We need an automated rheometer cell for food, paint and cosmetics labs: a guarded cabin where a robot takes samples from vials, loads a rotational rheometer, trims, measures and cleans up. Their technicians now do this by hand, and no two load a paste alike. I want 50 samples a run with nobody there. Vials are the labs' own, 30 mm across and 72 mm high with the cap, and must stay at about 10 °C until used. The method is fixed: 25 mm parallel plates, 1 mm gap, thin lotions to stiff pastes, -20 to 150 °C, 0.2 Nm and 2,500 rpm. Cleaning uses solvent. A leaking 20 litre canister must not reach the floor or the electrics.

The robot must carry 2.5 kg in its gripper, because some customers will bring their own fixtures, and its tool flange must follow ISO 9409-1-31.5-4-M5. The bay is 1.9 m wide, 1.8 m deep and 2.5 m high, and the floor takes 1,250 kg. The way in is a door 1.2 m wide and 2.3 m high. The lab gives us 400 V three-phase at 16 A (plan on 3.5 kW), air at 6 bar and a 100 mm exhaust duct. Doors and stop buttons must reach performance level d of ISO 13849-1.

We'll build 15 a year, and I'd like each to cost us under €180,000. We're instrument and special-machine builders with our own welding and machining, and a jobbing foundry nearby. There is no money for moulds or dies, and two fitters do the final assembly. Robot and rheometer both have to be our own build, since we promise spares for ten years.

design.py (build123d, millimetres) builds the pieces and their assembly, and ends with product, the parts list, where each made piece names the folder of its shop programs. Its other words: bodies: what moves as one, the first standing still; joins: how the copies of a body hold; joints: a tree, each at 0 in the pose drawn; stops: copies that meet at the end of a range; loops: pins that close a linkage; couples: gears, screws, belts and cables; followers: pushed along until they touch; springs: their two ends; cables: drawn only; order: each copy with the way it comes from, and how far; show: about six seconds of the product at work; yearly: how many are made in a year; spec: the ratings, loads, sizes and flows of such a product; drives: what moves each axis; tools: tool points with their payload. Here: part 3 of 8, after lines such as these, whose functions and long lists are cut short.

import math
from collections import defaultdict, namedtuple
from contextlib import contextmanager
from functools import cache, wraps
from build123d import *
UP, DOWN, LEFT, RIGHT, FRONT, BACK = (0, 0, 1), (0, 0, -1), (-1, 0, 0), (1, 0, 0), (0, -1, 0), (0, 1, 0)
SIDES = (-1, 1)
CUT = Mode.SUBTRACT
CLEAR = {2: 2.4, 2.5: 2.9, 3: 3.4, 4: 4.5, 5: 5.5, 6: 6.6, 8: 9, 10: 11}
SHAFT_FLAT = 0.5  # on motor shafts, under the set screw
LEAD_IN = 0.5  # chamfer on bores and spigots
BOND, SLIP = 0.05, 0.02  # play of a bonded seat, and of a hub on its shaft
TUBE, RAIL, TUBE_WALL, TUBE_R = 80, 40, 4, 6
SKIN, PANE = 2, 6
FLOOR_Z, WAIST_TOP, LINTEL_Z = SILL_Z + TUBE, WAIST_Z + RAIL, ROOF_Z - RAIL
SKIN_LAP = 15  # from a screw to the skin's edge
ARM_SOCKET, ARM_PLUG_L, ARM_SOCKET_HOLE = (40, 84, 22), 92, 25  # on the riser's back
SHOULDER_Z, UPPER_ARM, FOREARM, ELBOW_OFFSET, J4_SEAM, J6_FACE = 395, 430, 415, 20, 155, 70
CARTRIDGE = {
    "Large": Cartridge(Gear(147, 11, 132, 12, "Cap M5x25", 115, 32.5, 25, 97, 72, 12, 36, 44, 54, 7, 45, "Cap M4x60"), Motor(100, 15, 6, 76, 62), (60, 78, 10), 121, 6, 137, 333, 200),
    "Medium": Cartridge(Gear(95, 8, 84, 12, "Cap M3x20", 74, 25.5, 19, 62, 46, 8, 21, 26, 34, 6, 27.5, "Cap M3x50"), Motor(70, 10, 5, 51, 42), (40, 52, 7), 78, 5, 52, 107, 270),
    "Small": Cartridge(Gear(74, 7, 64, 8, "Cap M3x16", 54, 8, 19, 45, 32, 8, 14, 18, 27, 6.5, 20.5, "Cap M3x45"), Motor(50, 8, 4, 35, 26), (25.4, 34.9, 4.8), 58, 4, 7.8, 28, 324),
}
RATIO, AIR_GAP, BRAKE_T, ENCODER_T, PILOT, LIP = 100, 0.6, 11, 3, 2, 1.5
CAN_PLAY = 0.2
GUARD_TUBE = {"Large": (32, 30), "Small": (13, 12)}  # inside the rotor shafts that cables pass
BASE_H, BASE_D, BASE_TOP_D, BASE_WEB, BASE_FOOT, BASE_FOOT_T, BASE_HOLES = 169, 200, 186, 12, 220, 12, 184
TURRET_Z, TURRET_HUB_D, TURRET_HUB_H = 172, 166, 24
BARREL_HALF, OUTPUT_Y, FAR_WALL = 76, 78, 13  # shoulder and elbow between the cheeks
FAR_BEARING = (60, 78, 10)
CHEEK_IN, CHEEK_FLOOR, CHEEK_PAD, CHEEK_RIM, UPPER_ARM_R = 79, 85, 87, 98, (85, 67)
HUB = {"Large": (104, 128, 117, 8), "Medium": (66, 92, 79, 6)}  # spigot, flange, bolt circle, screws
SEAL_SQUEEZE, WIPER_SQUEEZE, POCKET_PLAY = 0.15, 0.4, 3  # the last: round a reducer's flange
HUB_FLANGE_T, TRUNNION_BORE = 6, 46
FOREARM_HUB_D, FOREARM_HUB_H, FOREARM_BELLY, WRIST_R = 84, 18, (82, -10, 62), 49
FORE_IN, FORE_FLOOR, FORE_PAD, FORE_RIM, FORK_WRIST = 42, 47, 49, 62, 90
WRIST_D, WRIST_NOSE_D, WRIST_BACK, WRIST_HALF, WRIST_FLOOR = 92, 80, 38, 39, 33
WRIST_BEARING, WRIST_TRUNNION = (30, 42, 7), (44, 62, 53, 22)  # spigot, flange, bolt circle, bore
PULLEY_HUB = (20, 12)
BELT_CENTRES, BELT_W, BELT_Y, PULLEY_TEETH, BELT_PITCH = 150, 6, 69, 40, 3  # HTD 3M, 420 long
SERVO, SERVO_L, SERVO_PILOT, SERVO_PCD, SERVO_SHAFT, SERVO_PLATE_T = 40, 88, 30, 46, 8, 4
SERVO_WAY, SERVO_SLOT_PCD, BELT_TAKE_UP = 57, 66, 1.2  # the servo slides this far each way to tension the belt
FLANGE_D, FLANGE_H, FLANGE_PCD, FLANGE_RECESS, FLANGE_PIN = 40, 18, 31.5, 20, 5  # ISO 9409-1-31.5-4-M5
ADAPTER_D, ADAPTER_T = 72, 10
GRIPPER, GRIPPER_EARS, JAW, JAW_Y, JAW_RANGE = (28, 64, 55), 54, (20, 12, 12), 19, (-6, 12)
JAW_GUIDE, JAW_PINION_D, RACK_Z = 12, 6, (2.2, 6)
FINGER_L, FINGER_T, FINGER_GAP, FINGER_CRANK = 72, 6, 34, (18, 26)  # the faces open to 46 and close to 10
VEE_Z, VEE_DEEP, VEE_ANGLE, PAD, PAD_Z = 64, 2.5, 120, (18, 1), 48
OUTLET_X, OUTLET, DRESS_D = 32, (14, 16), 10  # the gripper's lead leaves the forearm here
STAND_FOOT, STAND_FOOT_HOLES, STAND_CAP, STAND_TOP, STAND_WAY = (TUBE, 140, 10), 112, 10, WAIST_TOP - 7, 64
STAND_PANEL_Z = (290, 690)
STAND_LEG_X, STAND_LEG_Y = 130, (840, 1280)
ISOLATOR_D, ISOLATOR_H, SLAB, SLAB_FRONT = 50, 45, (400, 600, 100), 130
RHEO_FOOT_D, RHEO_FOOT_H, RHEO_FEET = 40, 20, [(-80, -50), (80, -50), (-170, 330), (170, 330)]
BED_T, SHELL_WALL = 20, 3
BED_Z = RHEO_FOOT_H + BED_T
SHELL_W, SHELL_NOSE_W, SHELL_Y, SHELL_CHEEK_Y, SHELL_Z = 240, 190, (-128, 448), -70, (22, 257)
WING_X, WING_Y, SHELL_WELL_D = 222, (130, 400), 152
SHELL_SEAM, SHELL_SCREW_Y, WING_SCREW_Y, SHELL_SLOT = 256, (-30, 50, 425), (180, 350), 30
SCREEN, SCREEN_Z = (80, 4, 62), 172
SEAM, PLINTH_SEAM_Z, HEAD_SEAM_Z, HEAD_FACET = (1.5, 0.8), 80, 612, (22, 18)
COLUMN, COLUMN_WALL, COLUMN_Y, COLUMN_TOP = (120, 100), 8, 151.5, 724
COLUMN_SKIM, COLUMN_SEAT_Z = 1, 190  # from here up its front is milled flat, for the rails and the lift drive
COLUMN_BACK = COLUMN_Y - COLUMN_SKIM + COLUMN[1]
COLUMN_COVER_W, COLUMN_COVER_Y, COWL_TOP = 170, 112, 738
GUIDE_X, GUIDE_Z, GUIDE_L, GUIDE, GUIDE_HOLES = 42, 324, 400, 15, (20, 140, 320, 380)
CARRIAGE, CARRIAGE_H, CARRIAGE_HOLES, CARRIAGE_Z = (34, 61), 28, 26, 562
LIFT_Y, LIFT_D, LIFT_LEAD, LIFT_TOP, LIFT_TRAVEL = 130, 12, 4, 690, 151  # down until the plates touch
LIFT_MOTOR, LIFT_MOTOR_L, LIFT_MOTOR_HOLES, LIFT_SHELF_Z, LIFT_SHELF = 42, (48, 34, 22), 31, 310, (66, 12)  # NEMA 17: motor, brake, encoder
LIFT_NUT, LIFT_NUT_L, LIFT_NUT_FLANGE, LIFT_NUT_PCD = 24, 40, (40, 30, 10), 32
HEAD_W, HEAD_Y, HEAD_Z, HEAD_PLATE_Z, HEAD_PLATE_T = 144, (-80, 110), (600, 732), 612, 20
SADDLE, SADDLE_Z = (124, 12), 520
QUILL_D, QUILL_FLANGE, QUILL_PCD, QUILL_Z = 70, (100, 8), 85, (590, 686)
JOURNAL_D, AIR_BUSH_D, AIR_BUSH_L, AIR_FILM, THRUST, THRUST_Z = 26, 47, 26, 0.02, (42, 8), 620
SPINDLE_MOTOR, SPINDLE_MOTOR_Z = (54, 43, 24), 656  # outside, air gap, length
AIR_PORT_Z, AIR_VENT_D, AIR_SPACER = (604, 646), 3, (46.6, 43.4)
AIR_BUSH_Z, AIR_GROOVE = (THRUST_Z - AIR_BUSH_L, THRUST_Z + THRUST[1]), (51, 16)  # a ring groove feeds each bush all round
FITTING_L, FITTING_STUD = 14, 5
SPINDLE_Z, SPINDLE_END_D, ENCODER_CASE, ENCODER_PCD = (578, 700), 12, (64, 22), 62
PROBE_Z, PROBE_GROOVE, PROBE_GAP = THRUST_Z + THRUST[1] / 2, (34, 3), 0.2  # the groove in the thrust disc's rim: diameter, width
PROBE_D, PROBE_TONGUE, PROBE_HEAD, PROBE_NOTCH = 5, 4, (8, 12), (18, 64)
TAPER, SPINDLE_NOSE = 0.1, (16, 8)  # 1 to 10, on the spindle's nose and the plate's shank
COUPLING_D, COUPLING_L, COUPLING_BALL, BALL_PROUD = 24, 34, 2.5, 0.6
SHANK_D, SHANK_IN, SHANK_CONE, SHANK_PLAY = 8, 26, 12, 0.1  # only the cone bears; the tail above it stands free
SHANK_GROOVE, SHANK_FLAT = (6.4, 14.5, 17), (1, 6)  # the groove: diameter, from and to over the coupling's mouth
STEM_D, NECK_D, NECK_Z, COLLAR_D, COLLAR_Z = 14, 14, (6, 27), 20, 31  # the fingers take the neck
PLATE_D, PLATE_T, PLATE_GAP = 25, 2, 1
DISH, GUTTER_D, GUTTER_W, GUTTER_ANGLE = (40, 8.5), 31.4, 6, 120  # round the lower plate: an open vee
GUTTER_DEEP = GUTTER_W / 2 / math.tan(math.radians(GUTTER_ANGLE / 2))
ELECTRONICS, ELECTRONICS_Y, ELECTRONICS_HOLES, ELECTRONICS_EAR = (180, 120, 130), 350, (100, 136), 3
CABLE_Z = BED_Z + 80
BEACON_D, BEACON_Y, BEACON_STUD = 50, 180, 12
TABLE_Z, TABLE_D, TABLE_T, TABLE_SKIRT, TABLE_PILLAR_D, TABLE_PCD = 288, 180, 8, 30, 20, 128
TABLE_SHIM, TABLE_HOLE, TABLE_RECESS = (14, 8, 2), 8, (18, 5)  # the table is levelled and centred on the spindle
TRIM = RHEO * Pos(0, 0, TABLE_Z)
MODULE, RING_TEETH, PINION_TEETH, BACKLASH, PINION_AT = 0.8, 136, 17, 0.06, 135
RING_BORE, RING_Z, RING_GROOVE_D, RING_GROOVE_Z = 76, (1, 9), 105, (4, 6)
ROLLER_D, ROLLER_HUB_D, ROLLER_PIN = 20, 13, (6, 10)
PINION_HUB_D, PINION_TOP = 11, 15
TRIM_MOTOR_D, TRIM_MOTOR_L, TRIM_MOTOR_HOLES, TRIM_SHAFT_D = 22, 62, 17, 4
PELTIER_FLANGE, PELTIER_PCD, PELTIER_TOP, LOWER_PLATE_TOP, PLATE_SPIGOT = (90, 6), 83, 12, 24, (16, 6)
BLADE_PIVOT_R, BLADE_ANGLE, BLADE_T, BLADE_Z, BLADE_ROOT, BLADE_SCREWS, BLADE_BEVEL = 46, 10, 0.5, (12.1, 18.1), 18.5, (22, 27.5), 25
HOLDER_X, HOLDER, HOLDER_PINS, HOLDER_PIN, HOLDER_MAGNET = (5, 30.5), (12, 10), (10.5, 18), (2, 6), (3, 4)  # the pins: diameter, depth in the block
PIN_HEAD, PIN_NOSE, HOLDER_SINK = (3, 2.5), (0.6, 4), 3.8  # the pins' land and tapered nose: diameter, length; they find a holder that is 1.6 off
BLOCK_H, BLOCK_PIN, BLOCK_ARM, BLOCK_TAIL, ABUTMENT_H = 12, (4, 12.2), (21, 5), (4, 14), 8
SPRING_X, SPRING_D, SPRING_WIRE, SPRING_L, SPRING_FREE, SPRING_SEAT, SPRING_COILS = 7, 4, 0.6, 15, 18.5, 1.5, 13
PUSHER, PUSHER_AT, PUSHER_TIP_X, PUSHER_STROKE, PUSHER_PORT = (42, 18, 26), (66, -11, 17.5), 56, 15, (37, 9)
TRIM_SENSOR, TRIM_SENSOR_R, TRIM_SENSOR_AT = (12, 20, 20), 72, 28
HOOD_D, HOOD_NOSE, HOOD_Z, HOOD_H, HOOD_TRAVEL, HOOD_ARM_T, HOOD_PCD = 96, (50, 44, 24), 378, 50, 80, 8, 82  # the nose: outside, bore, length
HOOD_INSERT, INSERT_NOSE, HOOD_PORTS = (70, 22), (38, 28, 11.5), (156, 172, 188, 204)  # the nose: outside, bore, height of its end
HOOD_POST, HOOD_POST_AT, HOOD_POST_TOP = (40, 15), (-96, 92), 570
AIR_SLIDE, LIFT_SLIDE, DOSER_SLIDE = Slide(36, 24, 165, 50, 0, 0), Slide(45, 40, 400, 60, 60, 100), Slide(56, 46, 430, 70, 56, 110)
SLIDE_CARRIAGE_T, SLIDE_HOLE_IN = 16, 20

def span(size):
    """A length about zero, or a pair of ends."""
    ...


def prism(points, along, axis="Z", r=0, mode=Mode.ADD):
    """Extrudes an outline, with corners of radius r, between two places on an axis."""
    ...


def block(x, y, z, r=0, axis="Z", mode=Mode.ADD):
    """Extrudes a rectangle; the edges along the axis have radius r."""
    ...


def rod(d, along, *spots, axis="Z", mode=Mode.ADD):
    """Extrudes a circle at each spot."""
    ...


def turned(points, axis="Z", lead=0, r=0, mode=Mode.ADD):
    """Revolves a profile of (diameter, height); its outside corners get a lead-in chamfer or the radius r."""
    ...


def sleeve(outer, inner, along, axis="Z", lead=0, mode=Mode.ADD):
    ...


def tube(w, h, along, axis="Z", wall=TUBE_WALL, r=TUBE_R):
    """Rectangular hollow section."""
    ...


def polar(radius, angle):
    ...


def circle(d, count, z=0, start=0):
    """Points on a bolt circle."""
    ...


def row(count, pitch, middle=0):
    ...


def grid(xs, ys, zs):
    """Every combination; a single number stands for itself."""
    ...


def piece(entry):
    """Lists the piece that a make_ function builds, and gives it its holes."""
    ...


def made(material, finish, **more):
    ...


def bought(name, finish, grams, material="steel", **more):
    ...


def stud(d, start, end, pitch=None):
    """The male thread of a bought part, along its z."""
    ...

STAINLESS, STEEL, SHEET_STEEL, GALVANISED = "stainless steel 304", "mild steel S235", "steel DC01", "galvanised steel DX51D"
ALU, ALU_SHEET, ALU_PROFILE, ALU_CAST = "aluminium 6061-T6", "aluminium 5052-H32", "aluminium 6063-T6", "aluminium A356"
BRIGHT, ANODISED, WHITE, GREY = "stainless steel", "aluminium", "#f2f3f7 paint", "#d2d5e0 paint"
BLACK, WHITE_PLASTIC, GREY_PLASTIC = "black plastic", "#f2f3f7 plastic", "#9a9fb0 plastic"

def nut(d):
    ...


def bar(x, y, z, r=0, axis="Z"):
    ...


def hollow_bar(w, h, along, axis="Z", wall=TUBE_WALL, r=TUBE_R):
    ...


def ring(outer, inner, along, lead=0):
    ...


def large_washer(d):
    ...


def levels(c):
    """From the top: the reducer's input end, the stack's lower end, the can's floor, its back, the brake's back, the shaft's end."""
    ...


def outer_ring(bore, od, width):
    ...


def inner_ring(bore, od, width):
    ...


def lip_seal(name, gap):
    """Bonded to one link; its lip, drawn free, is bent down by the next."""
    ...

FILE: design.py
@bought("axial lip seal 166 x 178 for a gap of 3", "black rubber", 8, "rubber NBR")
def make_turret_seal():
    return lip_seal("Turret", TURRET_Z - BASE_H)


def wiper(size):
    """Pressed into the milled pocket, from the barrel's face at z = 0; its lip, drawn free, runs on the turned hub."""
    gear, lip = CARTRIDGE[size].gear, HUB[size][0] - 0.1 - WIPER_SQUEEZE
    rim = gear.od + POCKET_PLAY + WIPER_SQUEEZE / 2
    with BuildPart() as seal:
        turned([(rim - 8, -5), (rim - 1, -5), (rim, -4), (rim, 1.5), (lip, 1.9), (lip, 1), (lip + 6, -0.5), (rim - 8, -0.5)])
    return seal.part


@bought("radial lip seal 104 x 150 x 7, steel-backed", "black rubber", 45, "rubber NBR")
def make_shoulder_seal():
    return wiper("Large")


@bought("radial lip seal 66 x 98 x 7, steel-backed", "black rubber", 22, "rubber NBR")
def make_elbow_seal():
    return wiper("Medium")


@bought("axial lip seal 88 x 98 for a gap of 2", "black rubber", 2.5, "rubber NBR")
def make_forearm_seal():
    return lip_seal("Forearm", PILOT)


@bought("keyed bulkhead connector with the arm's harness, 24 poles 400 V 10 A and 42 signal poles", GREY_PLASTIC, 120, "PA6 V0")
def make_arm_socket():
    return bar(*ARM_SOCKET[:2], (0, ARM_SOCKET[2]), r=3)


@bought("keyed plug in a screwed hood, two side entries, 400 V 10 A", "#7c86ab paint", 340, "die-cast aluminium")
def make_arm_plug():
    return bar(*ARM_SOCKET[:2], (0, ARM_PLUG_L), r=6)


def guard_tube(size, hub_face):
    """Is bonded into the hub, so that it turns with the joint and not with the motor; z = 0 is the reducer's output face."""
    c, (outer, bore) = CARTRIDGE[size], GUARD_TUBE[size]
    end, seat = levels(c).end - c.gear.out_z - 7, c.gear.bore + 4 - BOND
    with BuildPart() as guard:
        turned([(bore + 0.6, end), (outer, end), (outer, hub_face - 8), (seat - 1, hub_face - 8), (seat, hub_face - 7), (seat, hub_face), (seat + 5, hub_face), (seat + 5, hub_face + 2), (bore + 4, hub_face + 2), (bore, hub_face - 2), (bore, end + 2)])
    return guard.part


@bought("cable guard tube 32 x 30 with flange, for a hollow reducer of size 32", ANODISED, 52, "aluminium")
def make_large_guard_tube():
    return guard_tube("Large", TURRET_HUB_H - PILOT)


@bought("cable guard tube 13 x 12 with flange, for a hollow reducer of size 14", BRIGHT, 28, "stainless steel")
def make_small_guard_tube():
    return guard_tube("Small", FOREARM_HUB_H - PILOT)


@bought("panel socket M8 for a gripper lead, keyed, 24 V 3 A", "nickel", 12, "brass", threads=stud(8, 0, -8))
def make_forearm_outlet():
    with BuildPart() as socket:
        turned([(0, -8), (8, -8), (8, 0), (OUTLET[0], 0), (OUTLET[0], 5), (OUTLET[0] - 3, 6), (OUTLET[0] - 3, OUTLET[1]), (0, OUTLET[1])])
    return socket.part


def hub(gear, steps):
    """Seats on a reducer's output at z = 0; steps are (diameter, end) from the pilot's rim outward."""
    outside, z = [], -PILOT
    for d, end in steps:
        outside += [(d, z), (d, end)]
        z = end
    with BuildPart() as disc:
        turned([(gear.bore + 4, 0), (gear.out_d + 0.04, 0), (gear.out_d + 0.04, -PILOT), *outside, (gear.bore + 4, z)], lead=LEAD_IN)
    return disc.part


def cheek_hub(size):
    spigot, flange, _, _ = HUB[size]
    return hub(CARTRIDGE[size].gear, [(spigot - 0.1, CHEEK_PAD - OUTPUT_Y), (flange, CHEEK_PAD - OUTPUT_Y + HUB_FLANGE_T)])


@made(ALU, ANODISED)
def make_turret_hub():
    return hub(CARTRIDGE["Large"].gear, [(TURRET_HUB_D - 0.1, TURRET_HUB_H - PILOT)])


@made(ALU, ANODISED)
def make_shoulder_hub():
    return cheek_hub("Large")


@made(ALU, ANODISED)
def make_elbow_hub():
    return cheek_hub("Medium")


@made(ALU, ANODISED)
def make_forearm_hub():
    return hub(CARTRIDGE["Small"].gear, [(FOREARM_HUB_D - 0.1, FOREARM_HUB_H - PILOT)])


def trunnion(bearing, spigot, flange, bore, reach, t):
    """Bears on the cheek at z = 0 and reaches down to the far bearing."""
    with BuildPart() as stub:
        turned([(bore, -reach - bearing[2]), (bearing[0] - BOND, -reach - bearing[2]), (bearing[0] - BOND, -reach), (bearing[0] + 3, -reach), (bearing[0] + 3, 1.5 - reach), (spigot - 0.1, 1.5 - reach), (spigot - 0.1, 0), (flange, 0), (flange, t), (bore, t)], lead=LEAD_IN)
    return stub.part


@made("aluminium 7075-T6", ANODISED)
def make_trunnion():
    return trunnion(FAR_BEARING, *HUB["Medium"][:2], TRUNNION_BORE, CHEEK_PAD - BARREL_HALF, HUB_FLANGE_T)


@made("aluminium 7075-T6", ANODISED)
def make_wrist_trunnion():
    return trunnion(WRIST_BEARING, *WRIST_TRUNNION[:2], WRIST_TRUNNION[3], FORE_PAD - WRIST_HALF, 4)


@bought("thin section bearing 30 x 42 x 7", "bright steel", 15, "bearing steel")
def make_wrist_bearing_outer_ring():
    return outer_ring(*WRIST_BEARING)


@bought("thin section bearing 30 x 42 x 7", "bright steel", 11, "bearing steel")
def make_wrist_bearing_inner_ring():
    return inner_ring(*WRIST_BEARING)


J6_SEAT = J6_FACE - CARTRIDGE["Small"].gear.out_z - CARTRIDGE["Small"].can_flange


def wrist_blank():
    bore, shoulder = CARTRIDGE["Small"].can_d + CAN_PLAY, CARTRIDGE["Small"].gear.out_d / 2 + 2
    with BuildPart() as blank:
        with BuildSketch(Plane.YX):
            with BuildLine():
                Polyline((WRIST_D / 2, -shoulder), (WRIST_D / 2, shoulder), (WRIST_NOSE_D / 2, J6_SEAT - 6), (WRIST_NOSE_D / 2, J6_SEAT), (bore / 2 + LEAD_IN, J6_SEAT), (bore / 2, J6_SEAT - LEAD_IN),
                         (bore / 2, 10 - WRIST_BACK), (0, 10 - WRIST_BACK), (0, -WRIST_BACK), (WRIST_D / 2 - WRIST_BACK + shoulder, -WRIST_BACK))
                RadiusArc((WRIST_D / 2 - WRIST_BACK + shoulder, -WRIST_BACK), (WRIST_D / 2, -shoulder), shoulder - WRIST_BACK)
            make_face()
        revolve(axis=Axis.X)
    return blank.part


@made(ALU, WHITE)
def make_wrist():
    blank = wrist_blank()
    with BuildPart() as wrist:
        add(blank)
        block(2 * WRIST_D, 2 * WRIST_HALF, 2 * WRIST_D, mode=Mode.INTERSECT)
    return wrist.part


@made(ALU, WHITE)
def make_wrist_cap():
    """Covers the reducer's flange and screws; set screws hold it on the flange's rim."""
    gear, top = CARTRIDGE["Small"].gear, J6_FACE - J6_SEAT + 1
    with BuildPart() as cap:
        turned([(gear.od + BOND, 0), (WRIST_NOSE_D, 0), (WRIST_NOSE_D, top - 6), (WRIST_NOSE_D - 12, top), (gear.body - 2, top), (gear.body - 2, top - 3), (gear.od - 6, top - 3), (gear.od + BOND, top - 7)])
    return cap.part


@made("stainless steel 303", BRIGHT)
def make_tool_flange():
    gear = CARTRIDGE["Small"].gear
    with BuildPart() as flange:
        turned([(gear.bore, 0), (gear.out_d + 0.04, 0), (gear.out_d + 0.04, -PILOT), (gear.out_d + 6, -PILOT), (gear.out_d + 6, 6), (FLANGE_D - 0.02, 6), (FLANGE_D - 0.02, FLANGE_H),
                (FLANGE_RECESS, FLANGE_H), (FLANGE_RECESS, FLANGE_H - 6), (gear.bore, FLANGE_H - 6)], lead=0.4)
    return flange.part


def motor_shaft(d, length, inside=12):
    with BuildPart() as shaft:
        rod(d, (0.2 - inside, length))
        block((d / 2 - SHAFT_FLAT, d), d, (4, length), mode=CUT)
    return shaft.part


SERVO_NAME = "AC servo motor 40 x 40, 50 W, 0.16 N m, 325 V 0.5 A, 6000 rpm, with brake and absolute multi-turn encoder"


@bought(SERVO_NAME, "black paint", 480)
def make_wrist_servo():
    with BuildPart() as case:
        block(SERVO, SERVO, (-SERVO_L, 0), r=4)
        rod(SERVO_PILOT, (0, 2.5))
        rod(SERVO_SHAFT + 0.2, (-20, 2.5), mode=CUT)
    return case.part


@bought(SERVO_NAME, "bright steel", 18)
def make_wrist_servo_shaft():
    return motor_shaft(SERVO_SHAFT, 25, 20)


@made(ALU, ANODISED)
def make_servo_plate():
    with BuildPart() as plate:
        sleeve(CARTRIDGE["Small"].gear.od, SERVO_PILOT + 0.3, (0, SERVO_PLATE_T))
        with BuildSketch():
            with Locations(*[(x + math.copysign(10 - BELT_TAKE_UP, x), y) for x, y, _ in circle(SERVO_SLOT_PCD, 4, 0, 45)]):
                SlotCenterToCenter(20, CLEAR[3])  # open at the rim
        extrude(amount=SERVO_PLATE_T, mode=CUT)
    return plate.part


PULLEY_D = PULLEY_TEETH * BELT_PITCH / math.pi - 0.76


def pulley_rim():
    """Toothed face between two flanges, about the belt's middle plane."""
    rod(PULLEY_D, BELT_W + 1)
    with PolarLocations(PULLEY_D / 2 - 0.3, PULLEY_TEETH):
        Cylinder(0.9, BELT_W + 1, mode=CUT)
    for side in SIDES:
        rod(PULLEY_D + 4, (side * (BELT_W + 1) / 2, side * (BELT_W / 2 + 1.5)))


@bought("timing pulley HTD 3M, 40 teeth, 6 mm belt, bore 8", ANODISED, 30, "aluminium")
def make_servo_pulley():
    with BuildPart() as pulley:
        pulley_rim()
        rod(PULLEY_HUB[0], (-PULLEY_HUB[1], 0))
        rod(SERVO_SHAFT + SLIP, 30, mode=CUT)
    return pulley.part


@bought("timing pulley HTD 3M, 40 teeth, 6 mm belt, bored 27 for a reducer", ANODISED, 16, "aluminium")
def make_wrist_pulley():
    gear = CARTRIDGE["Small"].gear
    with BuildPart() as pulley:
        pulley_rim()
        rod(gear.in_d + 0.04, (-BELT_W, FORE_PAD + gear.flange + gear.depth + gear.in_l - BELT_Y), mode=CUT)
        rod(gear.bore, 30, mode=CUT)
    return pulley.part


@bought("timing belt HTD 3M, 6 wide, endless, 420 long, 140 teeth", "black rubber", 6, "rubber", flexible=True)
def make_wrist_belt():
    with BuildPart() as belt:
        with BuildSketch():
            SlotCenterToCenter(BELT_CENTRES, PULLEY_D + 2.4)
            SlotCenterToCenter(BELT_CENTRES, PULLEY_D, mode=CUT)
        extrude(amount=BELT_W / 2, both=True)
    return belt.part


@made(ALU, "black paint")
def make_gripper_adapter():
    with BuildPart() as adapter:
        turned([(0, -4), (FLANGE_RECESS - 0.04, -4), (FLANGE_RECESS - 0.04, 0), (ADAPTER_D, 0), (ADAPTER_D, ADAPTER_T), (0, ADAPTER_T)], lead=LEAD_IN)
    return adapter.part


@piece({"bought": "ISO2338 5x10", "finish": "bright steel"})
def make_flange_pin():
    with BuildPart() as pin:
        rod(FLANGE_PIN, (0, 10))
    return pin.part

GRIPPER_NAME = "servo gripper, two jaws on rack and pinion, 24 V 1 A, 100 N, 18 mm a jaw, with a spring-applied brake that keeps the grip"


@bought(GRIPPER_NAME, "black paint", 450, "aluminium")
def make_gripper_case():
    with BuildPart() as case:
        block(GRIPPER[0], GRIPPER[1], (0, GRIPPER[2]), r=3)
        block(GRIPPER_EARS + 12, 24, (0, 6), r=5)
        block(JAW_GUIDE + 0.2, GRIPPER[1], (GRIPPER[2] - RACK_Z[1] - 0.1, GRIPPER[2]), mode=CUT)  # jaw guide
        rod(4.1, (GRIPPER[2] - 20, GRIPPER[2]), mode=CUT)
    return case.part


@bought(GRIPPER_NAME, "bright steel", 20)
def make_gripper_jaw():
    with BuildPart() as jaw:
        block(JAW[0], JAW[1], (0.1, JAW[2]))
        block(JAW_GUIDE, JAW[1], (0.2 - RACK_Z[0], 1))
        block((JAW_PINION_D / 2 + 0.1, JAW_GUIDE / 2), (JAW_RANGE[0] - JAW_Y - 2, JAW[1] / 2), (-RACK_Z[1], -RACK_Z[0]))  # rack
        block((JAW_PINION_D / 2 + 0.1, JAW_GUIDE / 2), JAW[1], (-RACK_Z[1], 0))
    return jaw.part


@bought(GRIPPER_NAME, "bright steel", 2.5)
def make_gripper_pinion():
    with BuildPart() as pinion:
        turned([(0, -19.9), (4, -19.9), (4, -RACK_Z[1]), (JAW_PINION_D, -RACK_Z[1]), (JAW_PINION_D, -RACK_Z[0]), (0, -RACK_Z[0])])
    return pinion.part


FINGER_FACE = FINGER_GAP / 2 - JAW_Y - JAW[1] / 2
VEE_HALF = VEE_DEEP * math.tan(math.radians(VEE_ANGLE / 2))


@made(ALU, ANODISED)
def make_gripper_finger():
    """Thin enough to go between the vials; its vee centres stems, tips and dishes from the side, its pad holds glass."""
    face, back, root = FINGER_FACE, FINGER_FACE + FINGER_T, JAW[2] + 2
    vee = [(face, VEE_Z + VEE_HALF), (face + VEE_DEEP, VEE_Z), (face, VEE_Z - VEE_HALF)]
    with BuildPart() as finger:
        prism([(0, 0), (FINGER_T, 0), (FINGER_T, FINGER_CRANK[0]), (back, FINGER_CRANK[1]), (back, FINGER_L), (face, FINGER_L), *vee, (face, root), (0, root)], JAW[0], "X", r=2.1)
    return finger.part


@bought("grip pad 18 x 18 x 1, self-adhesive, solvent-proof", "black rubber", 0.6, "rubber FKM")
def make_finger_pad():
    return bar(PAD[0], (-PAD[1], 0), PAD[0], r=2, axis="Y")


# ---- Rheometer and its stand
@made(STEEL, GREY)
def make_stand_foot():
    return bar(STAND_FOOT[0], STAND_FOOT[1], (0, STAND_FOOT[2]), r=10)


@made(STEEL, GREY)
def make_stand_leg():
    return hollow_bar(TUBE, TUBE, (0, STAND_TOP - STAND_CAP - FLOOR_Z - SKIN - STAND_FOOT[2]))


@made(STEEL, GREY)
def make_stand_cap():
    return bar(TUBE, TUBE, (0, STAND_CAP), r=TUBE_R)


@made(SHEET_STEEL, GREY)
def make_stand_side():  # with the ends it makes a box of the four legs
    return bar((0, SKIN), STAND_LEG_Y[1] - STAND_LEG_Y[0] + 2 * SKIN_LAP, STAND_PANEL_Z, r=TUBE_R, axis="X")


@made(SHEET_STEEL, GREY)
def make_stand_end():
    return bar((0, SKIN), 2 * (STAND_LEG_X + SKIN_LAP), STAND_PANEL_Z, r=TUBE_R, axis="X")


@bought("rubber isolator 50 x 45, stud M10, 600 N", "black rubber", 145, "rubber NR", threads=stud(10, 0, -STAND_CAP))
def make_isolator():
    with BuildPart() as isolator:
        turned([(0, -STAND_CAP), (10, -STAND_CAP), (10, 0), (ISOLATOR_D, 0), (ISOLATOR_D, ISOLATOR_H), (0, ISOLATOR_H)])
    return isolator.part


@bought("granite plate 400 x 600 x 100 with four M8 inserts", "#23263a paint", 66000, "granite")
def make_slab():
    with BuildPart() as slab:
        block(SLAB[0], (-SLAB_FRONT, SLAB[1] - SLAB_FRONT), (-SLAB[2], 0), r=8)
    return slab.part


@made(ALU, ANODISED)
def make_rheometer_foot():
    return ring(RHEO_FOOT_D, CLEAR[8], (0, RHEO_FOOT_H), LEAD_IN)


def shell_outline(inset):
    half, nose, (front, back) = SHELL_W / 2 - inset, SHELL_NOSE_W / 2 - 0.65 * inset, SHELL_Y
    right = [(nose, front + inset), (half, SHELL_CHEEK_Y + 0.2 * inset), (half, back - inset)]
    return right + [(-x, y) for x, y in right[::-1]]


@made(ALU, ANODISED)
def make_rheometer_bed():
    with BuildPart() as bed:
        prism(shell_outline(SHELL_WALL), (0, BED_T), r=24)
        block(2 * (WING_X - SHELL_WALL), (WING_Y[0] + 6, WING_Y[1] - 6), (0, BED_T), r=24)
    return bed.part


@made(ALU, ANODISED)
def make_rheometer_column():
    front, high = -COLUMN[1] / 2, COLUMN_TOP - BED_Z
    with BuildPart() as column:
        tube(*COLUMN, (0, high), "Z", COLUMN_WALL, COLUMN_WALL + 1)
        block(COLUMN[0], (front, front + COLUMN_SKIM), (COLUMN_SEAT_Z - BED_Z, high), mode=CUT)
    return column.part


@made(ALU, ANODISED)
def make_table_pillar():
    with BuildPart() as pillar:
        rod(TABLE_PILLAR_D, (0, TABLE_Z - TABLE_T - TABLE_SHIM[2] - BED_Z))
    return pillar.part


@bought("shim rings DIN 988, 8 x 14, a pack of 2 mm in steps of 0.05", BRIGHT, 1.6, "stainless steel")
def make_table_shim():
    return ring(*TABLE_SHIM[:2], (0, TABLE_SHIM[2]))


@bought("thick washer DIN 7349, 5.3 x 15 x 2", BRIGHT, 2.4, "stainless steel")
def make_table_washer():
    return large_washer(5)


@made(ALU, ANODISED)
def make_hood_post():
    return bar(*HOOD_POST, (0, HOOD_POST_TOP - BED_Z))


def housing_shell(outer, inner, z, r, seam=None):
    """A cover that is open below, with round upright edges, a blended top and a seam line at a height."""
    with BuildPart() as hollow:
        prism(inner, (z[0], z[1] - SHELL_WALL), r=r - SHELL_WALL)
        fillet(hollow.faces().sort_by(Axis.Z)[-1].edges(), 5)
    with BuildPart() as cover:
        prism(outer, z, r=r)
        fillet(cover.faces().sort_by(Axis.Z)[-1].edges(), 5 + SHELL_WALL)
        add(hollow.part, mode=CUT)
        if seam:
            with BuildSketch(Plane.XY.offset(seam)) as line:
                Polygon(*outer, align=None)
                fillet(line.vertices(), r)
                offset(amount=-SEAM[1], mode=CUT)
            extrude(line.sketch, amount=SEAM[0], dir=UP, mode=CUT)
    return cover.part


def box_shell(x, y, z, r, seam=None):
    corners = lambda k: [(x[0] + k, y[0] + k), (x[1] - k, y[0] + k), (x[1] - k, y[1] - k), (x[0] + k, y[1] - k)]
    return housing_shell(corners(0), corners(SHELL_WALL), z, r, seam)


def base_shell(y):
    shell = housing_shell(shell_outline(0), shell_outline(SHELL_WALL), SHELL_Z, 16, PLINTH_SEAM_Z)
    with BuildPart() as cover:
        add(shell)
        block(2 * SHELL_W, (WING_Y[0] + 5, WING_Y[1] - 5), (0, BED_Z + 1), mode=CUT)
        block(2 * SHELL_W, y, 4 * SHELL_Z[1], mode=Mode.INTERSECT)
    return cover.part


@made("PA12", WHITE)
def make_rear_cover():
    """Lifts off the control unit with the cables in place."""
    shell = base_shell((SHELL_SEAM + SEAM[0], SHELL_Y[1]))
    with BuildPart() as cover:
        add(shell)
        block(SHELL_SLOT, (SHELL_Y[1] - SHELL_WALL, SHELL_Y[1]), (-SHELL_SLOT, CABLE_Z + SHELL_SLOT / 2), r=10, axis="Y", mode=CUT)
        with Locations(*grid(0, row(11, 9, ELECTRONICS_Y), SHELL_Z[1])):  # vents
            Box(ELECTRONICS[0] - 40, 3, 4 * SHELL_WALL, mode=CUT)
    return cover.part


@made("PA12", WHITE)
def make_base_cover():
    shell, (post_x, post_y) = base_shell((SHELL_Y[0], SHELL_SEAM)), HOOD_POST_AT
    top = (SHELL_Z[1] - 12, SHELL_Z[1])
    with BuildPart() as cover:
        add(shell)
        rod(SHELL_WELL_D, top, mode=CUT)
        block(COLUMN[0] + 2, (COLUMN_Y - 1, SHELL_SEAM + 10), top, r=4, mode=CUT)
        block(LIFT_MOTOR + 6, (LIFT_Y - LIFT_MOTOR / 2 - 3, SHELL_SEAM), top, r=4, mode=CUT)  # the lift motor's brake and encoder hang through
        block((post_x - HOOD_POST[0] / 2 - 1, post_x + HOOD_POST[0] / 2 + 1), (post_y - HOOD_POST[1] / 2 - 1, post_y + HOOD_POST[1] / 2 + 1), top, mode=CUT)
        block(SCREEN[0] + 0.6, (SHELL_Y[0], SHELL_Y[0] + 1), (SCREEN_Z - SCREEN[2] / 2 - 0.3, SCREEN_Z + SCREEN[2] / 2 + 0.3), mode=CUT)
        with Locations(*grid(0, -20, row(9, 9, SCREEN_Z + 10))):  # vents
            Box(2 * SHELL_W, 60, 3, mode=CUT)
    return cover.part


@made("PA12", "#c9cde0 paint")
def make_wing_cover():
    half = (WING_Y[1] - WING_Y[0]) / 2
    shell = box_shell((0, WING_X), (-half, half), (SHELL_Z[0], SHELL_Z[1] - 2), 24, PLINTH_SEAM_Z)
    with BuildPart() as cover:
        add(shell)
        block((0, SHELL_W / 2 + 0.5), 2 * half, 2 * SHELL_Z[1], mode=CUT)
    return cover.part


@made("PA12", WHITE)
def make_column_cover():
    shell = box_shell(span(COLUMN_COVER_W), (0, COLUMN_BACK + SHELL_WALL), (SHELL_Z[1] + 1, COWL_TOP), 16)
    with BuildPart() as cover:
        add(shell)
        block(COLUMN_COVER_W, (0, COLUMN_COVER_Y), 4 * COLUMN_TOP, mode=CUT)
    return cover.part


def head_outline(inset):
    """A flat front between two facets."""
    half, (wide, deep), front = HEAD_W / 2, HEAD_FACET, HEAD_Y[0]
    right = [(half - wide - 0.35 * inset, front + inset), (half - inset, front + deep + 0.45 * inset), (half - inset, 2 * HEAD_Y[1] - inset)]
    return right + [(-x, y) for x, y in right[::-1]]


@made("PA12", WHITE)
def make_head_cover():
    shell = housing_shell(head_outline(0), head_outline(SHELL_WALL), HEAD_Z, 14, HEAD_SEAM_Z)
    with BuildPart() as cover:
        add(shell)
        block(HEAD_W, (HEAD_Y[1], 2 * HEAD_Y[1]), 4 * HEAD_Z[1], mode=CUT)
    return cover.part


@bought("touch screen 3.5 inch, 24 V 3 W", "#56707a plastic", 45, "glass")
def make_screen():
    return bar(SCREEN[0], (-SCREEN[1], 0), SCREEN[2])


@bought("ball signal lamp 50, 24 V 1 W, stud M8", WHITE_PLASTIC, 60, "PC", threads=stud(8, 0, -BEACON_STUD))
def make_beacon():
    with BuildPart() as beacon:
        turned([(0, -BEACON_STUD), (8, -BEACON_STUD), (8, 0), (24, 0), (20, 16), (0, 16)])
        with Locations((0, 0, BEACON_D / 2 + 10)):
            Sphere(BEACON_D / 2)
    return beacon.part


@piece({"bought": "ISO4032 M8", "finish": BRIGHT})
def make_beacon_nut():
    return nut(8)


@bought("rheometer control unit with spindle and lift drives, normal force amplifier and two Peltier drivers, 48 V 8 A", "zinc steel", 2200)
def make_rheometer_electronics():
    with BuildPart() as unit:
        block(*ELECTRONICS[:2], (0, ELECTRONICS[2]), r=3)
        block(ELECTRONICS_HOLES[0] + 16, ELECTRONICS_HOLES[1] + 16, (0, ELECTRONICS_EAR), r=4)
    return unit.part


GUIDE_NAME = "linear guide size 15, rail 400, one carriage, 11.4 kN"


@bought(GUIDE_NAME, "bright steel", 580)
def make_guide_rail():
    return bar(GUIDE, (-GUIDE, 0), (0, GUIDE_L))


@bought(GUIDE_NAME, "bright steel", 180)
def make_guide_carriage():
    with BuildPart() as carriage:
        block(CARRIAGE[0], (-CARRIAGE_H, -4.3), CARRIAGE[1])
        block(GUIDE + 0.1, (-GUIDE - 0.05, 0), CARRIAGE[1], mode=CUT)
    return carriage.part


LIFT_NAME = "stepper motor 42 x 104 with brake and absolute encoder, 0.5 N m, 48 V 2 A, on a ball screw 12 x 4"


@bought(LIFT_NAME, "black paint", 820)
def make_lift_motor():
    stack, brake, encoder = LIFT_MOTOR_L
    with BuildPart() as motor:
        block(LIFT_MOTOR, LIFT_MOTOR, (-stack, 0), r=4)
        rod(LIFT_MOTOR - 2, (-stack - brake, -stack))
        block(LIFT_MOTOR, LIFT_MOTOR, (-stack - brake - encoder, -stack - brake), r=4)
        rod(22, (0, 2))
        rod(LIFT_D + 0.2, (-30, 2), mode=CUT)
    return motor.part


@bought(LIFT_NAME, "bright steel", 350)
def make_lift_screw():
    with BuildPart() as screw:
        rod(LIFT_D, (-29.8, LIFT_TOP - LIFT_SHELF_Z))
    return screw.part


@bought(LIFT_NAME, "bright steel", 137)
def make_lift_nut():
    with BuildPart() as nut:
        rod(LIFT_NUT_FLANGE[0], (-LIFT_NUT_FLANGE[2], 0))
        block(LIFT_NUT_FLANGE[0], LIFT_NUT_FLANGE[1], 2 * LIFT_NUT_L, mode=Mode.INTERSECT)
        rod(LIFT_NUT, (0, LIFT_NUT_L - LIFT_NUT_FLANGE[2]))
        rod(LIFT_D + 0.1, 2 * LIFT_NUT_L, mode=CUT)
    return nut.part


@made(ALU, ANODISED)
def make_lift_shelf():
    with BuildPart() as shelf:
        block(LIFT_SHELF[0], (-LIFT_MOTOR / 2 - 3, COLUMN_Y - LIFT_Y), (0, LIFT_SHELF[1]))
        rod(22.4, (0, LIFT_SHELF[1]), mode=CUT)
        block(LIFT_D + 10.4, (0, COLUMN_Y), (0, LIFT_SHELF[1]), mode=CUT)  # open toward the column
    return shelf.part


@made(ALU, "black paint")
def make_head_saddle():
    with BuildPart() as saddle:
        block(SADDLE[0], (-SADDLE[1], 0), (SADDLE_Z, HEAD_PLATE_Z))
        block(LIFT_NUT_FLANGE[0] + 6, (-SADDLE[1], 0), (HEAD_PLATE_Z - 16, HEAD_PLATE_Z + 16), r=3, axis="Y", mode=CUT)
    return saddle.part


@made(ALU, "black paint")
def make_head_plate():
    with BuildPart() as plate:
        block(HEAD_W - 2 * SHELL_WALL, (HEAD_Y[0] + 16, COLUMN_Y - CARRIAGE_H), (0, HEAD_PLATE_T), r=10)
        block(2 * GUIDE_X - CARRIAGE[0] - 2, (LIFT_Y - 20, COLUMN_Y - 2), (0, HEAD_PLATE_T), r=3)
        rod(QUILL_D + 0.4, (0, HEAD_PLATE_T), mode=CUT)
        block(PROBE_NOTCH[0], (0, PROBE_NOTCH[1]), (0, HEAD_PLATE_T), r=3, mode=CUT)
        block((-QUILL_D / 2 - 7, 0), PROBE_NOTCH[0], (0, HEAD_PLATE_T), r=3, mode=CUT)  # lets the spent air out
        rod(LIFT_NUT + 0.4, (0, HEAD_PLATE_T), (0, LIFT_Y), mode=CUT)
    return plate.part


AIR_GROOVES = [(AIR_GROOVE[0], row(2, AIR_GROOVE[1], z + AIR_BUSH_L / 2)) for z in AIR_BUSH_Z]


def spindle_housing_blank():
    low, high = QUILL_Z
    seat, bush, stator_seat = HEAD_PLATE_Z + HEAD_PLATE_T, AIR_BUSH_D + BOND, SPINDLE_MOTOR[0] + BOND
    with BuildPart() as housing:
        turned([(JOURNAL_D + 4, low), (QUILL_D, low), (QUILL_D, seat), (QUILL_FLANGE[0], seat), (QUILL_FLANGE[0], seat + QUILL_FLANGE[1]), (QUILL_D, seat + QUILL_FLANGE[1]), (QUILL_D, high),
                (stator_seat, high), (stator_seat, SPINDLE_MOTOR_Z), (bush, SPINDLE_MOTOR_Z), (bush, THRUST_Z - AIR_BUSH_L), (JOURNAL_D + 4, THRUST_Z - AIR_BUSH_L)], lead=LEAD_IN)
    return housing.part


@made(ALU, "black paint")
def make_spindle_housing():
    """Each bush is bonded on two lands of 5 mm; the ring groove between them brings the air all round it."""
    blank = spindle_housing_blank()
    with BuildPart() as housing:
        add(blank)
        for d, along in AIR_GROOVES:
            rod(d, along, mode=CUT)
    return housing.part


@bought("porous graphite air bearing 26 x 47 x 26, radial and axial, outer end sealed, 6 bar", "blackened steel", 60, "graphite")
def make_air_bearing():
    return ring(AIR_BUSH_D, JOURNAL_D, (0, AIR_BUSH_L))


@made("stainless steel 303", BRIGHT)
def make_bearing_spacer():
    """Ground to the thrust disc's thickness and two air films."""
    return ring(*AIR_SPACER, (0, THRUST[1]))


def push_in(hose):
    with BuildPart() as fitting:
        turned([(2.5, -FITTING_STUD), (5, -FITTING_STUD), (5, 0), (hose + 5, 0), (hose + 5, FITTING_L), (hose, FITTING_L), (hose, 3), (2.5, 3)])
    return fitting.part


@bought("push-in fitting M5 for 4 mm tube, thread with sealant, 10 bar", "nickel", 4, "brass", threads=stud(5, 0, -FITTING_STUD))
def make_air_fitting():
    return push_in(4)


SPINDLE_GROOVES = [(PROBE_GROOVE[0], row(2, PROBE_GROOVE[1], PROBE_Z))]


def spindle_shape(stock=0):
    """Nose, journals and thrust faces are turned with stock, and ground in one set-up."""
    (low, high), film, (nose, nose_l) = SPINDLE_Z, AIR_FILM - stock, SPINDLE_NOSE
    journal, disc = JOURNAL_D - 2 * film, (THRUST_Z + film, THRUST_Z + THRUST[1] - film)
    cone = [(nose - TAPER * nose_l + 2 * stock, low), (nose + 2 * stock, low + nose_l), (journal, low + nose_l)]
    with BuildPart() as spindle:
        turned([(0, low), *cone, (journal, disc[0]), (THRUST[0], disc[0]), (THRUST[0], disc[1]), (journal, disc[1]), (journal, QUILL_Z[1] - 4), (SPINDLE_END_D, QUILL_Z[1] - 4), (SPINDLE_END_D, high), (0, high)], lead=LEAD_IN)
    return spindle.part


@made("stainless steel 303", BRIGHT)
def make_spindle():
    blank = spindle_shape()
    with BuildPart() as spindle:
        add(blank)
        for d, along in SPINDLE_GROOVES:
            sleeve(AIR_BUSH_D, d, along, mode=CUT)
    return spindle.part


SPINDLE_MOTOR_NAME = "ironless synchronous motor kit 54 x 24, free of cogging, 48 V 3 A, 0.23 N m"


@bought(SPINDLE_MOTOR_NAME, "copper", 95, "copper")
def make_spindle_stator():
    return ring(*SPINDLE_MOTOR[:2], (0, SPINDLE_MOTOR[2]))


@bought(SPINDLE_MOTOR_NAME, "nickel", 150)
def make_spindle_rotor():
    return ring(SPINDLE_MOTOR[1] - 2 * AIR_GAP, JOURNAL_D, (0, SPINDLE_MOTOR[2]))


SPINDLE_ENCODER = "optical kit encoder 64, bore 12, 26 bit, 5 V"


@bought(SPINDLE_ENCODER, BLACK, 50, "aluminium")
def make_spindle_encoder_case():
    d, high = ENCODER_CASE
    with BuildPart() as case:
        turned([(SPINDLE_END_D + 6, 0), (d + 6, 0), (d + 6, 3), (d - 14, 3), (d - 14, high), (0, high), (0, high - 2), (d - 18, high - 2), (d - 18, 3), (SPINDLE_END_D + 6, 3)])
    return case.part


@bought("differential capacitive gap probe 5, an electrode on each side of a ceramic tongue, range 0.4 mm, 1 nm, with Pt100", BRIGHT, 7)
def make_force_probe():
    """Reads both flanks of the thrust disc's groove. Their difference is how far the disc is pushed into its air film: the normal force, which finds
    zero gap and stops the lift at 50 N. Probe, groove and both films share one middle plane, so heat changes both gaps alike."""
    rim, outside = THRUST[0] / 2 + LEAD_IN, QUILL_D / 2
    with BuildPart() as probe:
        block(PROBE_TONGUE, (PROBE_GROOVE[0] / 2 + LEAD_IN, rim), PROBE_GROOVE[1] - 2 * PROBE_GAP)
        rod(PROBE_D - SLIP, (rim, outside), axis="Y")
        rod(PROBE_HEAD[0], (outside, outside + PROBE_HEAD[1]), axis="Y")
    return probe.part


@bought(SPINDLE_ENCODER, "chrome", 10, "glass")
def make_spindle_encoder_disc():
    with BuildPart() as disc:
        sleeve(SPINDLE_END_D + 5, SPINDLE_END_D + BOND, (1, 10))
        sleeve(ENCODER_CASE[0] - 20, SPINDLE_END_D + BOND, (4, 5.5))
    return disc.part


@bought("quick coupling for 14 mm cones 1:10, three sprung balls that draw in with 60 N, driving flat, taper socket 16 and stud M8", "blackened steel", 100, threads=stud(8, 0, 10))
def make_quick_coupling():
    """The cone centres the plate and carries 0.3 N m without play; the flat takes only the peaks beyond."""
    mouth, floor, r, tail = -COUPLING_L, SHANK_IN - COUPLING_L + LEAD_IN, COUPLING_BALL / 2, SHANK_D + SHANK_PLAY
    (nose, nose_l), centre, cone = SPINDLE_NOSE, SHANK_D / 2 - BALL_PROUD + r, SHANK_CONE + LEAD_IN
    ball_z = mouth + SHANK_GROOVE[2] - math.sqrt(r ** 2 - (centre - SHANK_D / 2) ** 2)  # on the groove's edge: they draw the cone home
    on_nose = lambda z: (nose - TAPER * (nose_l - z), z)
    on_shank = lambda z: (STEM_D - TAPER * z, mouth + z)
    with BuildPart() as coupling:
        turned([(0, 10), (8, 10), (8, -LEAD_IN), on_nose(-LEAD_IN), on_nose(nose_l - 1), (COUPLING_D - 3, nose_l - 1), (COUPLING_D - 3, -8), (COUPLING_D, -8), (COUPLING_D, mouth),
                (STEM_D + 2, mouth), on_shank(1), on_shank(cone), (tail, mouth + cone + 1.5), (tail, floor), (0, floor)])
        block((SHANK_D / 2 - SHANK_FLAT[0] + SHANK_PLAY / 2, SHANK_D), SHANK_D, (floor - SHANK_FLAT[1], floor))
        with Locations(*circle(2 * centre, 3, ball_z, 60)):
            Sphere(r)
        for z in row(4, 4, mouth + 13):  # ribs of the sleeve
            sleeve(COUPLING_D, COUPLING_D - 1.5, (z - 0.75, z + 0.75), mode=CUT)
    return coupling.part


UPPER_PLATE_Z = TABLE_Z + LOWER_PLATE_TOP + LIFT_TRAVEL
SHANK_Z = SPINDLE_Z[0] - COUPLING_L - UPPER_PLATE_Z
SPIGOT_D, STEM_Z = PLATE_SPIGOT[0] - 0.1, COLLAR_Z + PLATE_SPIGOT[1] + 2
UPPER_PLATE_GROOVES = [(NECK_D, NECK_Z), (SHANK_GROOVE[0], (SHANK_Z + SHANK_GROOVE[1], SHANK_Z + SHANK_GROOVE[2]))]


def upper_plate_blank(stock=0):
    """Stem and cone are turned with stock, and ground."""
    top, stem, cone_z = SHANK_Z + SHANK_IN, STEM_D + 2 * stock, SHANK_Z + SHANK_CONE
    with BuildPart() as plate:
        turned([(0, 0), (PLATE_D, 0), (PLATE_D, PLATE_T), (COLLAR_D, PLATE_T + 2), (COLLAR_D, COLLAR_Z), (SPIGOT_D, COLLAR_Z), (SPIGOT_D, STEM_Z - 2), (stem, STEM_Z),
                (stem, SHANK_Z), (stem - TAPER * SHANK_CONE, cone_z), (SHANK_D, cone_z + 1), (SHANK_D, top - 1), (SHANK_D - 1.5, top), (0, top)])
    return plate.part


@made("stainless steel 316", BRIGHT)
def make_upper_plate():
    """Parallel plate of 25. The coupling's balls catch its groove and draw its cone home; turned over, it sits in the washer on the same spigot as a lower plate."""
    blank, top = upper_plate_blank(), SHANK_Z + SHANK_IN
    with BuildPart() as plate:
        add(blank)
        for d, along in UPPER_PLATE_GROOVES:
            sleeve(PLATE_D, d, along, mode=CUT)
        block((SHANK_D / 2 - SHANK_FLAT[0], SHANK_D), SHANK_D, (top - SHANK_FLAT[1], top), mode=CUT)
    return plate.part


def lower_plate_blank():
    high, deep, (dish, rim) = LOWER_PLATE_TOP - PELTIER_TOP, PLATE_SPIGOT[1], DISH
    with BuildPart() as plate:
        turned([(0, -deep), (SPIGOT_D, -deep), (SPIGOT_D, 0), (dish, 0), (dish, rim), (PLATE_D, rim), (PLATE_D, high), (0, high)], lead=0.3)
    return plate.part


@made("stainless steel 316", BRIGHT)
def make_lower_plate():
    """The 0.1 ml that the blade trims off runs into the gutter, 0.5 ml; the washer's jets sweep it out over the 30 degree flank. The fingers take the dish's dry rim."""
    blank, rim = lower_plate_blank(), DISH[1]
    with BuildPart() as plate:
        add(blank)
        turned([(GUTTER_D - GUTTER_W, rim), (GUTTER_D, rim - GUTTER_DEEP), (GUTTER_D + GUTTER_W, rim)], mode=CUT)
    return plate.part


@made("stainless steel 303", BRIGHT)
def make_trim_table():
    bore = RING_BORE - 0.2
    with BuildPart() as table:
        turned([(bore, 0), (TABLE_D - 16, 0), (TABLE_D, -5), (TABLE_D, -TABLE_SKIRT), (TABLE_D - 10, -TABLE_SKIRT), (TABLE_D - 10, -TABLE_T), (bore, -TABLE_T)])
    return table.part


@bought("Peltier plate, water cooled, -50 to 200 C, 48 V 4 A, with Pt100, thermal fuse and an air collet for 16 mm spigots", "nickel", 1500, "copper")
def make_peltier_plate():
    collar, (flange, t), seat, deep = RING_BORE - 0.4, PELTIER_FLANGE, SPIGOT_D, PLATE_SPIGOT[1]  # the collet is shut
    with BuildPart() as plate:
        turned([(0, -60), (70, -60), (70, -TABLE_T - t), (flange, -TABLE_T - t), (flange, -TABLE_T), (collar, -TABLE_T), (collar, RING_Z[1] - 0.5), (40, RING_Z[1] - 0.5), (40, PELTIER_TOP), (seat, PELTIER_TOP), (seat, PELTIER_TOP - deep - 0.5), (0, PELTIER_TOP - deep - 0.5)])
    return plate.part


def teeth(count):
    """Outline of an involute spur wheel, 20 degrees, with a tooth on +x."""
    pitch, involute = MODULE * count / 2, lambda angle: math.tan(angle) - angle
    base, root, tip = pitch * math.cos(math.radians(20)), pitch - 1.25 * MODULE, pitch + MODULE
    half = lambda r: math.degrees((math.pi * MODULE / 2 - BACKLASH) / (2 * pitch) + involute(math.radians(20)) - involute(math.acos(min(base / r, 1))))
    radii = [root, tip] if count > 100 else [root, base, pitch, (pitch + tip) / 2, tip]
    flank = [(r, -half(r)) for r in radii] + [(r, half(r)) for r in radii[::-1]]
    return [polar(r, angle + 360 * k / count) for k in range(count) for r, angle in flank]


@made("stainless steel 303", BRIGHT)
def make_trim_ring():
    with BuildPart() as wheel:
        prism(teeth(RING_TEETH), RING_Z)
        rod(RING_BORE, RING_Z, mode=CUT)
        sleeve(TABLE_D, RING_GROOVE_D, RING_GROOVE_Z, mode=CUT)
    return wheel.part


@made("brass C360", "brass")
def make_trim_pinion():
    with BuildPart() as wheel:
        prism(teeth(PINION_TEETH), (RING_Z[0], RING_Z[1] - 0.2))
        rod(PINION_HUB_D, (RING_Z[0], PINION_TOP))
        rod(TRIM_SHAFT_D + SLIP, (0, PINION_TOP), mode=CUT)
    return wheel.part


@made("phosphor bronze", "bronze")
def make_trim_roller():
    low, high = RING_GROOVE_Z[0] + 0.05, RING_GROOVE_Z[1] - 0.05
    with BuildPart() as roller:
        turned([(ROLLER_PIN[0] + 0.03, 0.05), (ROLLER_HUB_D, 0.05), (ROLLER_HUB_D, low), (ROLLER_D, low), (ROLLER_D, high), (ROLLER_HUB_D, high), (ROLLER_HUB_D, ROLLER_PIN[1] - 0.05), (ROLLER_PIN[0] + 0.03, ROLLER_PIN[1] - 0.05)], lead=0.3)
    return roller.part


def shoulder_screw(d, length, thread, head):
    with BuildPart() as screw:
        turned([(0, -7), (thread, -7), (thread, 0), (d, 0), (d, length), (head, length), (head, length + 3), (0, length + 3)])
        prism([polar(thread / 3, 60 * k) for k in range(6)], (length + 1, length + 3), mode=CUT)
    return screw.part


@bought("precision shoulder screw 6 x 10, M5", BRIGHT, 5, threads=stud(5, 0, -7))
def make_roller_screw():
    return shoulder_screw(*ROLLER_PIN, 5, 10)


@bought("precision shoulder screw 4 x 12.2, M3", BRIGHT, 2.4, threads=stud(3, 0, -7))
def make_blade_pivot():
    return shoulder_screw(*BLOCK_PIN, 3, 7)


def gear_motor(d, length, pilot, shaft):
    with BuildPart() as case:
        turned([(0, -length), (d, -length), (d, 0), (pilot, 0), (pilot, 2), (shaft + 0.1, 2), (shaft + 0.1, -12), (0, -12)])
    return case.part


TRIM_MOTOR = "planetary gear motor 22 with encoder, 24 V 0.3 A, 0.25 N m, 90 rpm"


@bought(TRIM_MOTOR, "bright steel", 110)
def make_trim_motor():
    return gear_motor(TRIM_MOTOR_D, TRIM_MOTOR_L, 9.8, TRIM_SHAFT_D)


@bought(TRIM_MOTOR, "bright steel", 3)
def make_trim_motor_shaft():
    return motor_shaft(TRIM_SHAFT_D, TABLE_T + PINION_TOP)


# The blade's own x runs from its pivot to the plate's rim, on which its spring lays it at BLADE_ANGLE to the tangent.
BLADE_OFFSET = (PLATE_D / 2 + SLIP) * math.cos(math.radians(BLADE_ANGLE))
BLADE_TURN = math.degrees(math.asin(BLADE_OFFSET / BLADE_PIVOT_R))
BLADE_TIP = math.sqrt(BLADE_PIVOT_R ** 2 - BLADE_OFFSET ** 2) - BLADE_OFFSET * math.tan(math.radians(BLADE_ANGLE))
BLADE = TRIM * Pos(BLADE_PIVOT_R, 0, RING_Z[1]) * Rot(0, 0, 180 - BLADE_TURN)
SPRING_END = -BLADE_T - BLOCK_ARM[1] + SPRING_SEAT
ABUTMENT_Y = SPRING_END - SPRING_L + SPRING_SEAT
PIN_Y = -BLADE_T - BLOCK_ARM[1] / 2


@made("stainless steel 303", BRIGHT)
def make_blade_block():
    back, half = -BLADE_T - BLOCK_ARM[1], BLOCK_TAIL[0] / 2
    with BuildPart() as lever:
        prism([(-5, back), (BLOCK_ARM[0], back), (BLOCK_ARM[0], -BLADE_T), (5.5, -BLADE_T), (5.5, 4), (half, 4), (half, BLOCK_TAIL[1]), (-half, BLOCK_TAIL[1]), (-half, 4), (-5, 4)], (0.1, 0.1 + BLOCK_H), r=1.4)
    return lever.part


@made("stainless steel 420", BRIGHT)
def make_blade_holder():
    """The arm changes it with its blade for each sample: it lets go over the noses of the block's two pins, and a magnet draws it home."""
    return bar(HOLDER_X, (-BLADE_T - HOLDER[0], -BLADE_T), (BLADE_Z[0], BLADE_Z[0] + HOLDER[1]))


@piece({"bought": "MAGNET 3x4", "finish": "nickel"})
def make_holder_magnet():
    with BuildPart() as magnet:
        sleeve(HOLDER_MAGNET[0], 0, (0, HOLDER_MAGNET[1]), lead=0.15)
    return magnet.part


@made("stainless steel 420", BRIGHT)
def make_trim_blade():
    with BuildPart() as blade:
        prism([(BLADE_ROOT, 0), (BLADE_TIP, 0), (BLADE_TIP - BLADE_T / math.tan(math.radians(BLADE_BEVEL)), -BLADE_T), (BLADE_ROOT, -BLADE_T)], BLADE_Z)
    return blade.part


@made("stainless steel 303", BRIGHT)
def make_spring_abutment():
    return bar((SPRING_X - 3.5, SPRING_X + 10), (ABUTMENT_Y - 6.5, ABUTMENT_Y), (0, ABUTMENT_H), r=1)


@made("stainless steel 304", BRIGHT)
def make_blade_spring():
    return ring(SPRING_D, SPRING_D - 2 * SPRING_WIRE, (0, SPRING_L))


@piece({"bought": "ISO2338 2x10", "finish": "bright steel"})
def make_blade_stop():
    with BuildPart() as pin:
        rod(2, (0, 10))
    return pin.part


def locating_pin():
    (shank, deep), (d, land), (tip, nose) = HOLDER_PIN, PIN_HEAD, PIN_NOSE
    with BuildPart() as pin:
        turned([(0, 1 - deep), (shank - SLIP, 1 - deep), (shank - SLIP, 0), (d, 0), (d, land), (tip, land + nose), (0, land + nose)])
    return pin.part


@bought("locating pin 3 with tapered nose, round, shank 2 x 5, hardened", "bright steel", 0.3, "stainless steel 440C")
def make_holder_pin():
    return locating_pin()


@bought("locating pin 3 with tapered nose, diamond, shank 2 x 5, hardened", "bright steel", 0.3, "stainless steel 440C")
def make_diamond_pin():
    """Bears only across the line of the two pins, so that their pitch can't jam the holder."""
    blank, d = locating_pin(), PIN_HEAD[0]
    with BuildPart() as pin:
        add(blank)
        for side in SIDES:
            prism([(0, side * 0.7 * d), (0.4 * d, 0), (d, 0), (d, side * d)], (0, 4 * d), mode=CUT)
            prism([(0, side * 0.7 * d), (-0.4 * d, 0), (-d, 0), (-d, side * d)], (0, 4 * d), mode=CUT)
    return pin.part


@bought("reflex light sensor, 24 V, range 30", BLACK, 10, "ABS")
def make_trim_sensor():
    """Sees the blade block pass, so that the ring stops with it before the cylinder."""
    with BuildPart() as sensor:
        block(*TRIM_SENSOR[:2], (0, TRIM_SENSOR[2]), r=1.5)
        rod(5, (-TRIM_SENSOR[0] / 2, 1 - TRIM_SENSOR[0] / 2), (0, RING_Z[1] + BLOCK_H / 2), axis="X", mode=CUT)
    return sensor.part


PUSHER_NAME = "air cylinder, free mount, spring return, bore 6, stroke 15, 13 N at 6 bar"

@bought(PUSHER_NAME, ANODISED, 48, "aluminium")
def make_blade_cylinder():
    with BuildPart() as case:
        block((0, PUSHER[0]), PUSHER[1], (0, PUSHER[2]), r=2, axis="X")
        rod(4.1, (0, PUSHER[0] - 4), (0, PUSHER_AT[2]), axis="X", mode=CUT)
        rod(7, (PUSHER[1] / 2, PUSHER[1] / 2 + 10), PUSHER_PORT, axis="Y")  # air fitting
    return case.part


@bought(PUSHER_NAME, "bright steel", 4.5)
def make_blade_cylinder_rod():
    with BuildPart() as piston:
        turned([(0, PUSHER_TIP_X - PUSHER_AT[0]), (2, PUSHER_TIP_X - PUSHER_AT[0]), (4, PUSHER_TIP_X - PUSHER_AT[0] + 1), (4, PUSHER[0] - 4), (0, PUSHER[0] - 4)], "X")
    return piston.part


def slide_body(s):
    """Its back lies on y = 0; the carriage runs in the slot on its front."""
    with BuildPart() as body:
        block(s.w, (-s.deep, 0), (0, s.length), r=3)
        block(10.1, (-s.deep, 6 - s.deep), (4, s.length - 4), mode=CUT)
        if s.motor:
            block(s.motor, (-s.motor, 0), (s.length, s.length + s.motor_l), r=5)
            rod(6, (s.length + s.motor_l, s.length + s.motor_l + 14), (0, -s.motor / 2))  # plug
    return body.part


def slide_carriage(s):
    with BuildPart() as carriage:
        block(s.w, (-s.deep - SLIDE_CARRIAGE_T, -s.deep - 0.1), (0, s.carriage))
        block(10, (-s.deep - 1, 5.9 - s.deep), (0, s.carriage))
    return carriage.part


AIR_SLIDE_NAME = "guided air cylinder slide, spring return, bore 16, stroke 80, 90 N at 6 bar"


@bought(AIR_SLIDE_NAME, ANODISED, 330, "aluminium")
def make_air_slide():
    return slide_body(AIR_SLIDE)


@bought(AIR_SLIDE_NAME, "bright steel", 90, "aluminium")
def make_air_slide_carriage():
    return slide_carriage(AIR_SLIDE)


@made(ALU, "black paint")
def make_hood_arm():
    x, y = HOOD_POST_AT[0], HOOD_POST_AT[1] - HOOD_POST[1] / 2 - AIR_SLIDE.deep - 1
    half = AIR_SLIDE.w / 2
    with BuildPart() as arm:
        prism([(x - half, y), (x - half, y - 18), (-20, -25), (20, 20), (x + half, y)], (0, HOOD_ARM_T), r=3)
        rod(HOOD_D - 4, (0, HOOD_ARM_T))
        rod(INSERT_NOSE[0] + 2, (0, HOOD_ARM_T), mode=CUT)
    return arm.part


@made(ALU, "black paint")
def make_hood():
    """Its nose closes round both plates while the blade is lifted."""
    (outer, bore, nose), seat, floor = HOOD_NOSE, HOOD_INSERT[0] + 0.2, HOOD_H - HOOD_INSERT[1]
    with BuildPart() as hood:
        turned([(bore, 0), (outer, 0), (outer, nose), (HOOD_D, nose), (HOOD_D, HOOD_H), (seat, HOOD_H), (seat, floor), (bore, floor)], lead=LEAD_IN)
    return hood.part
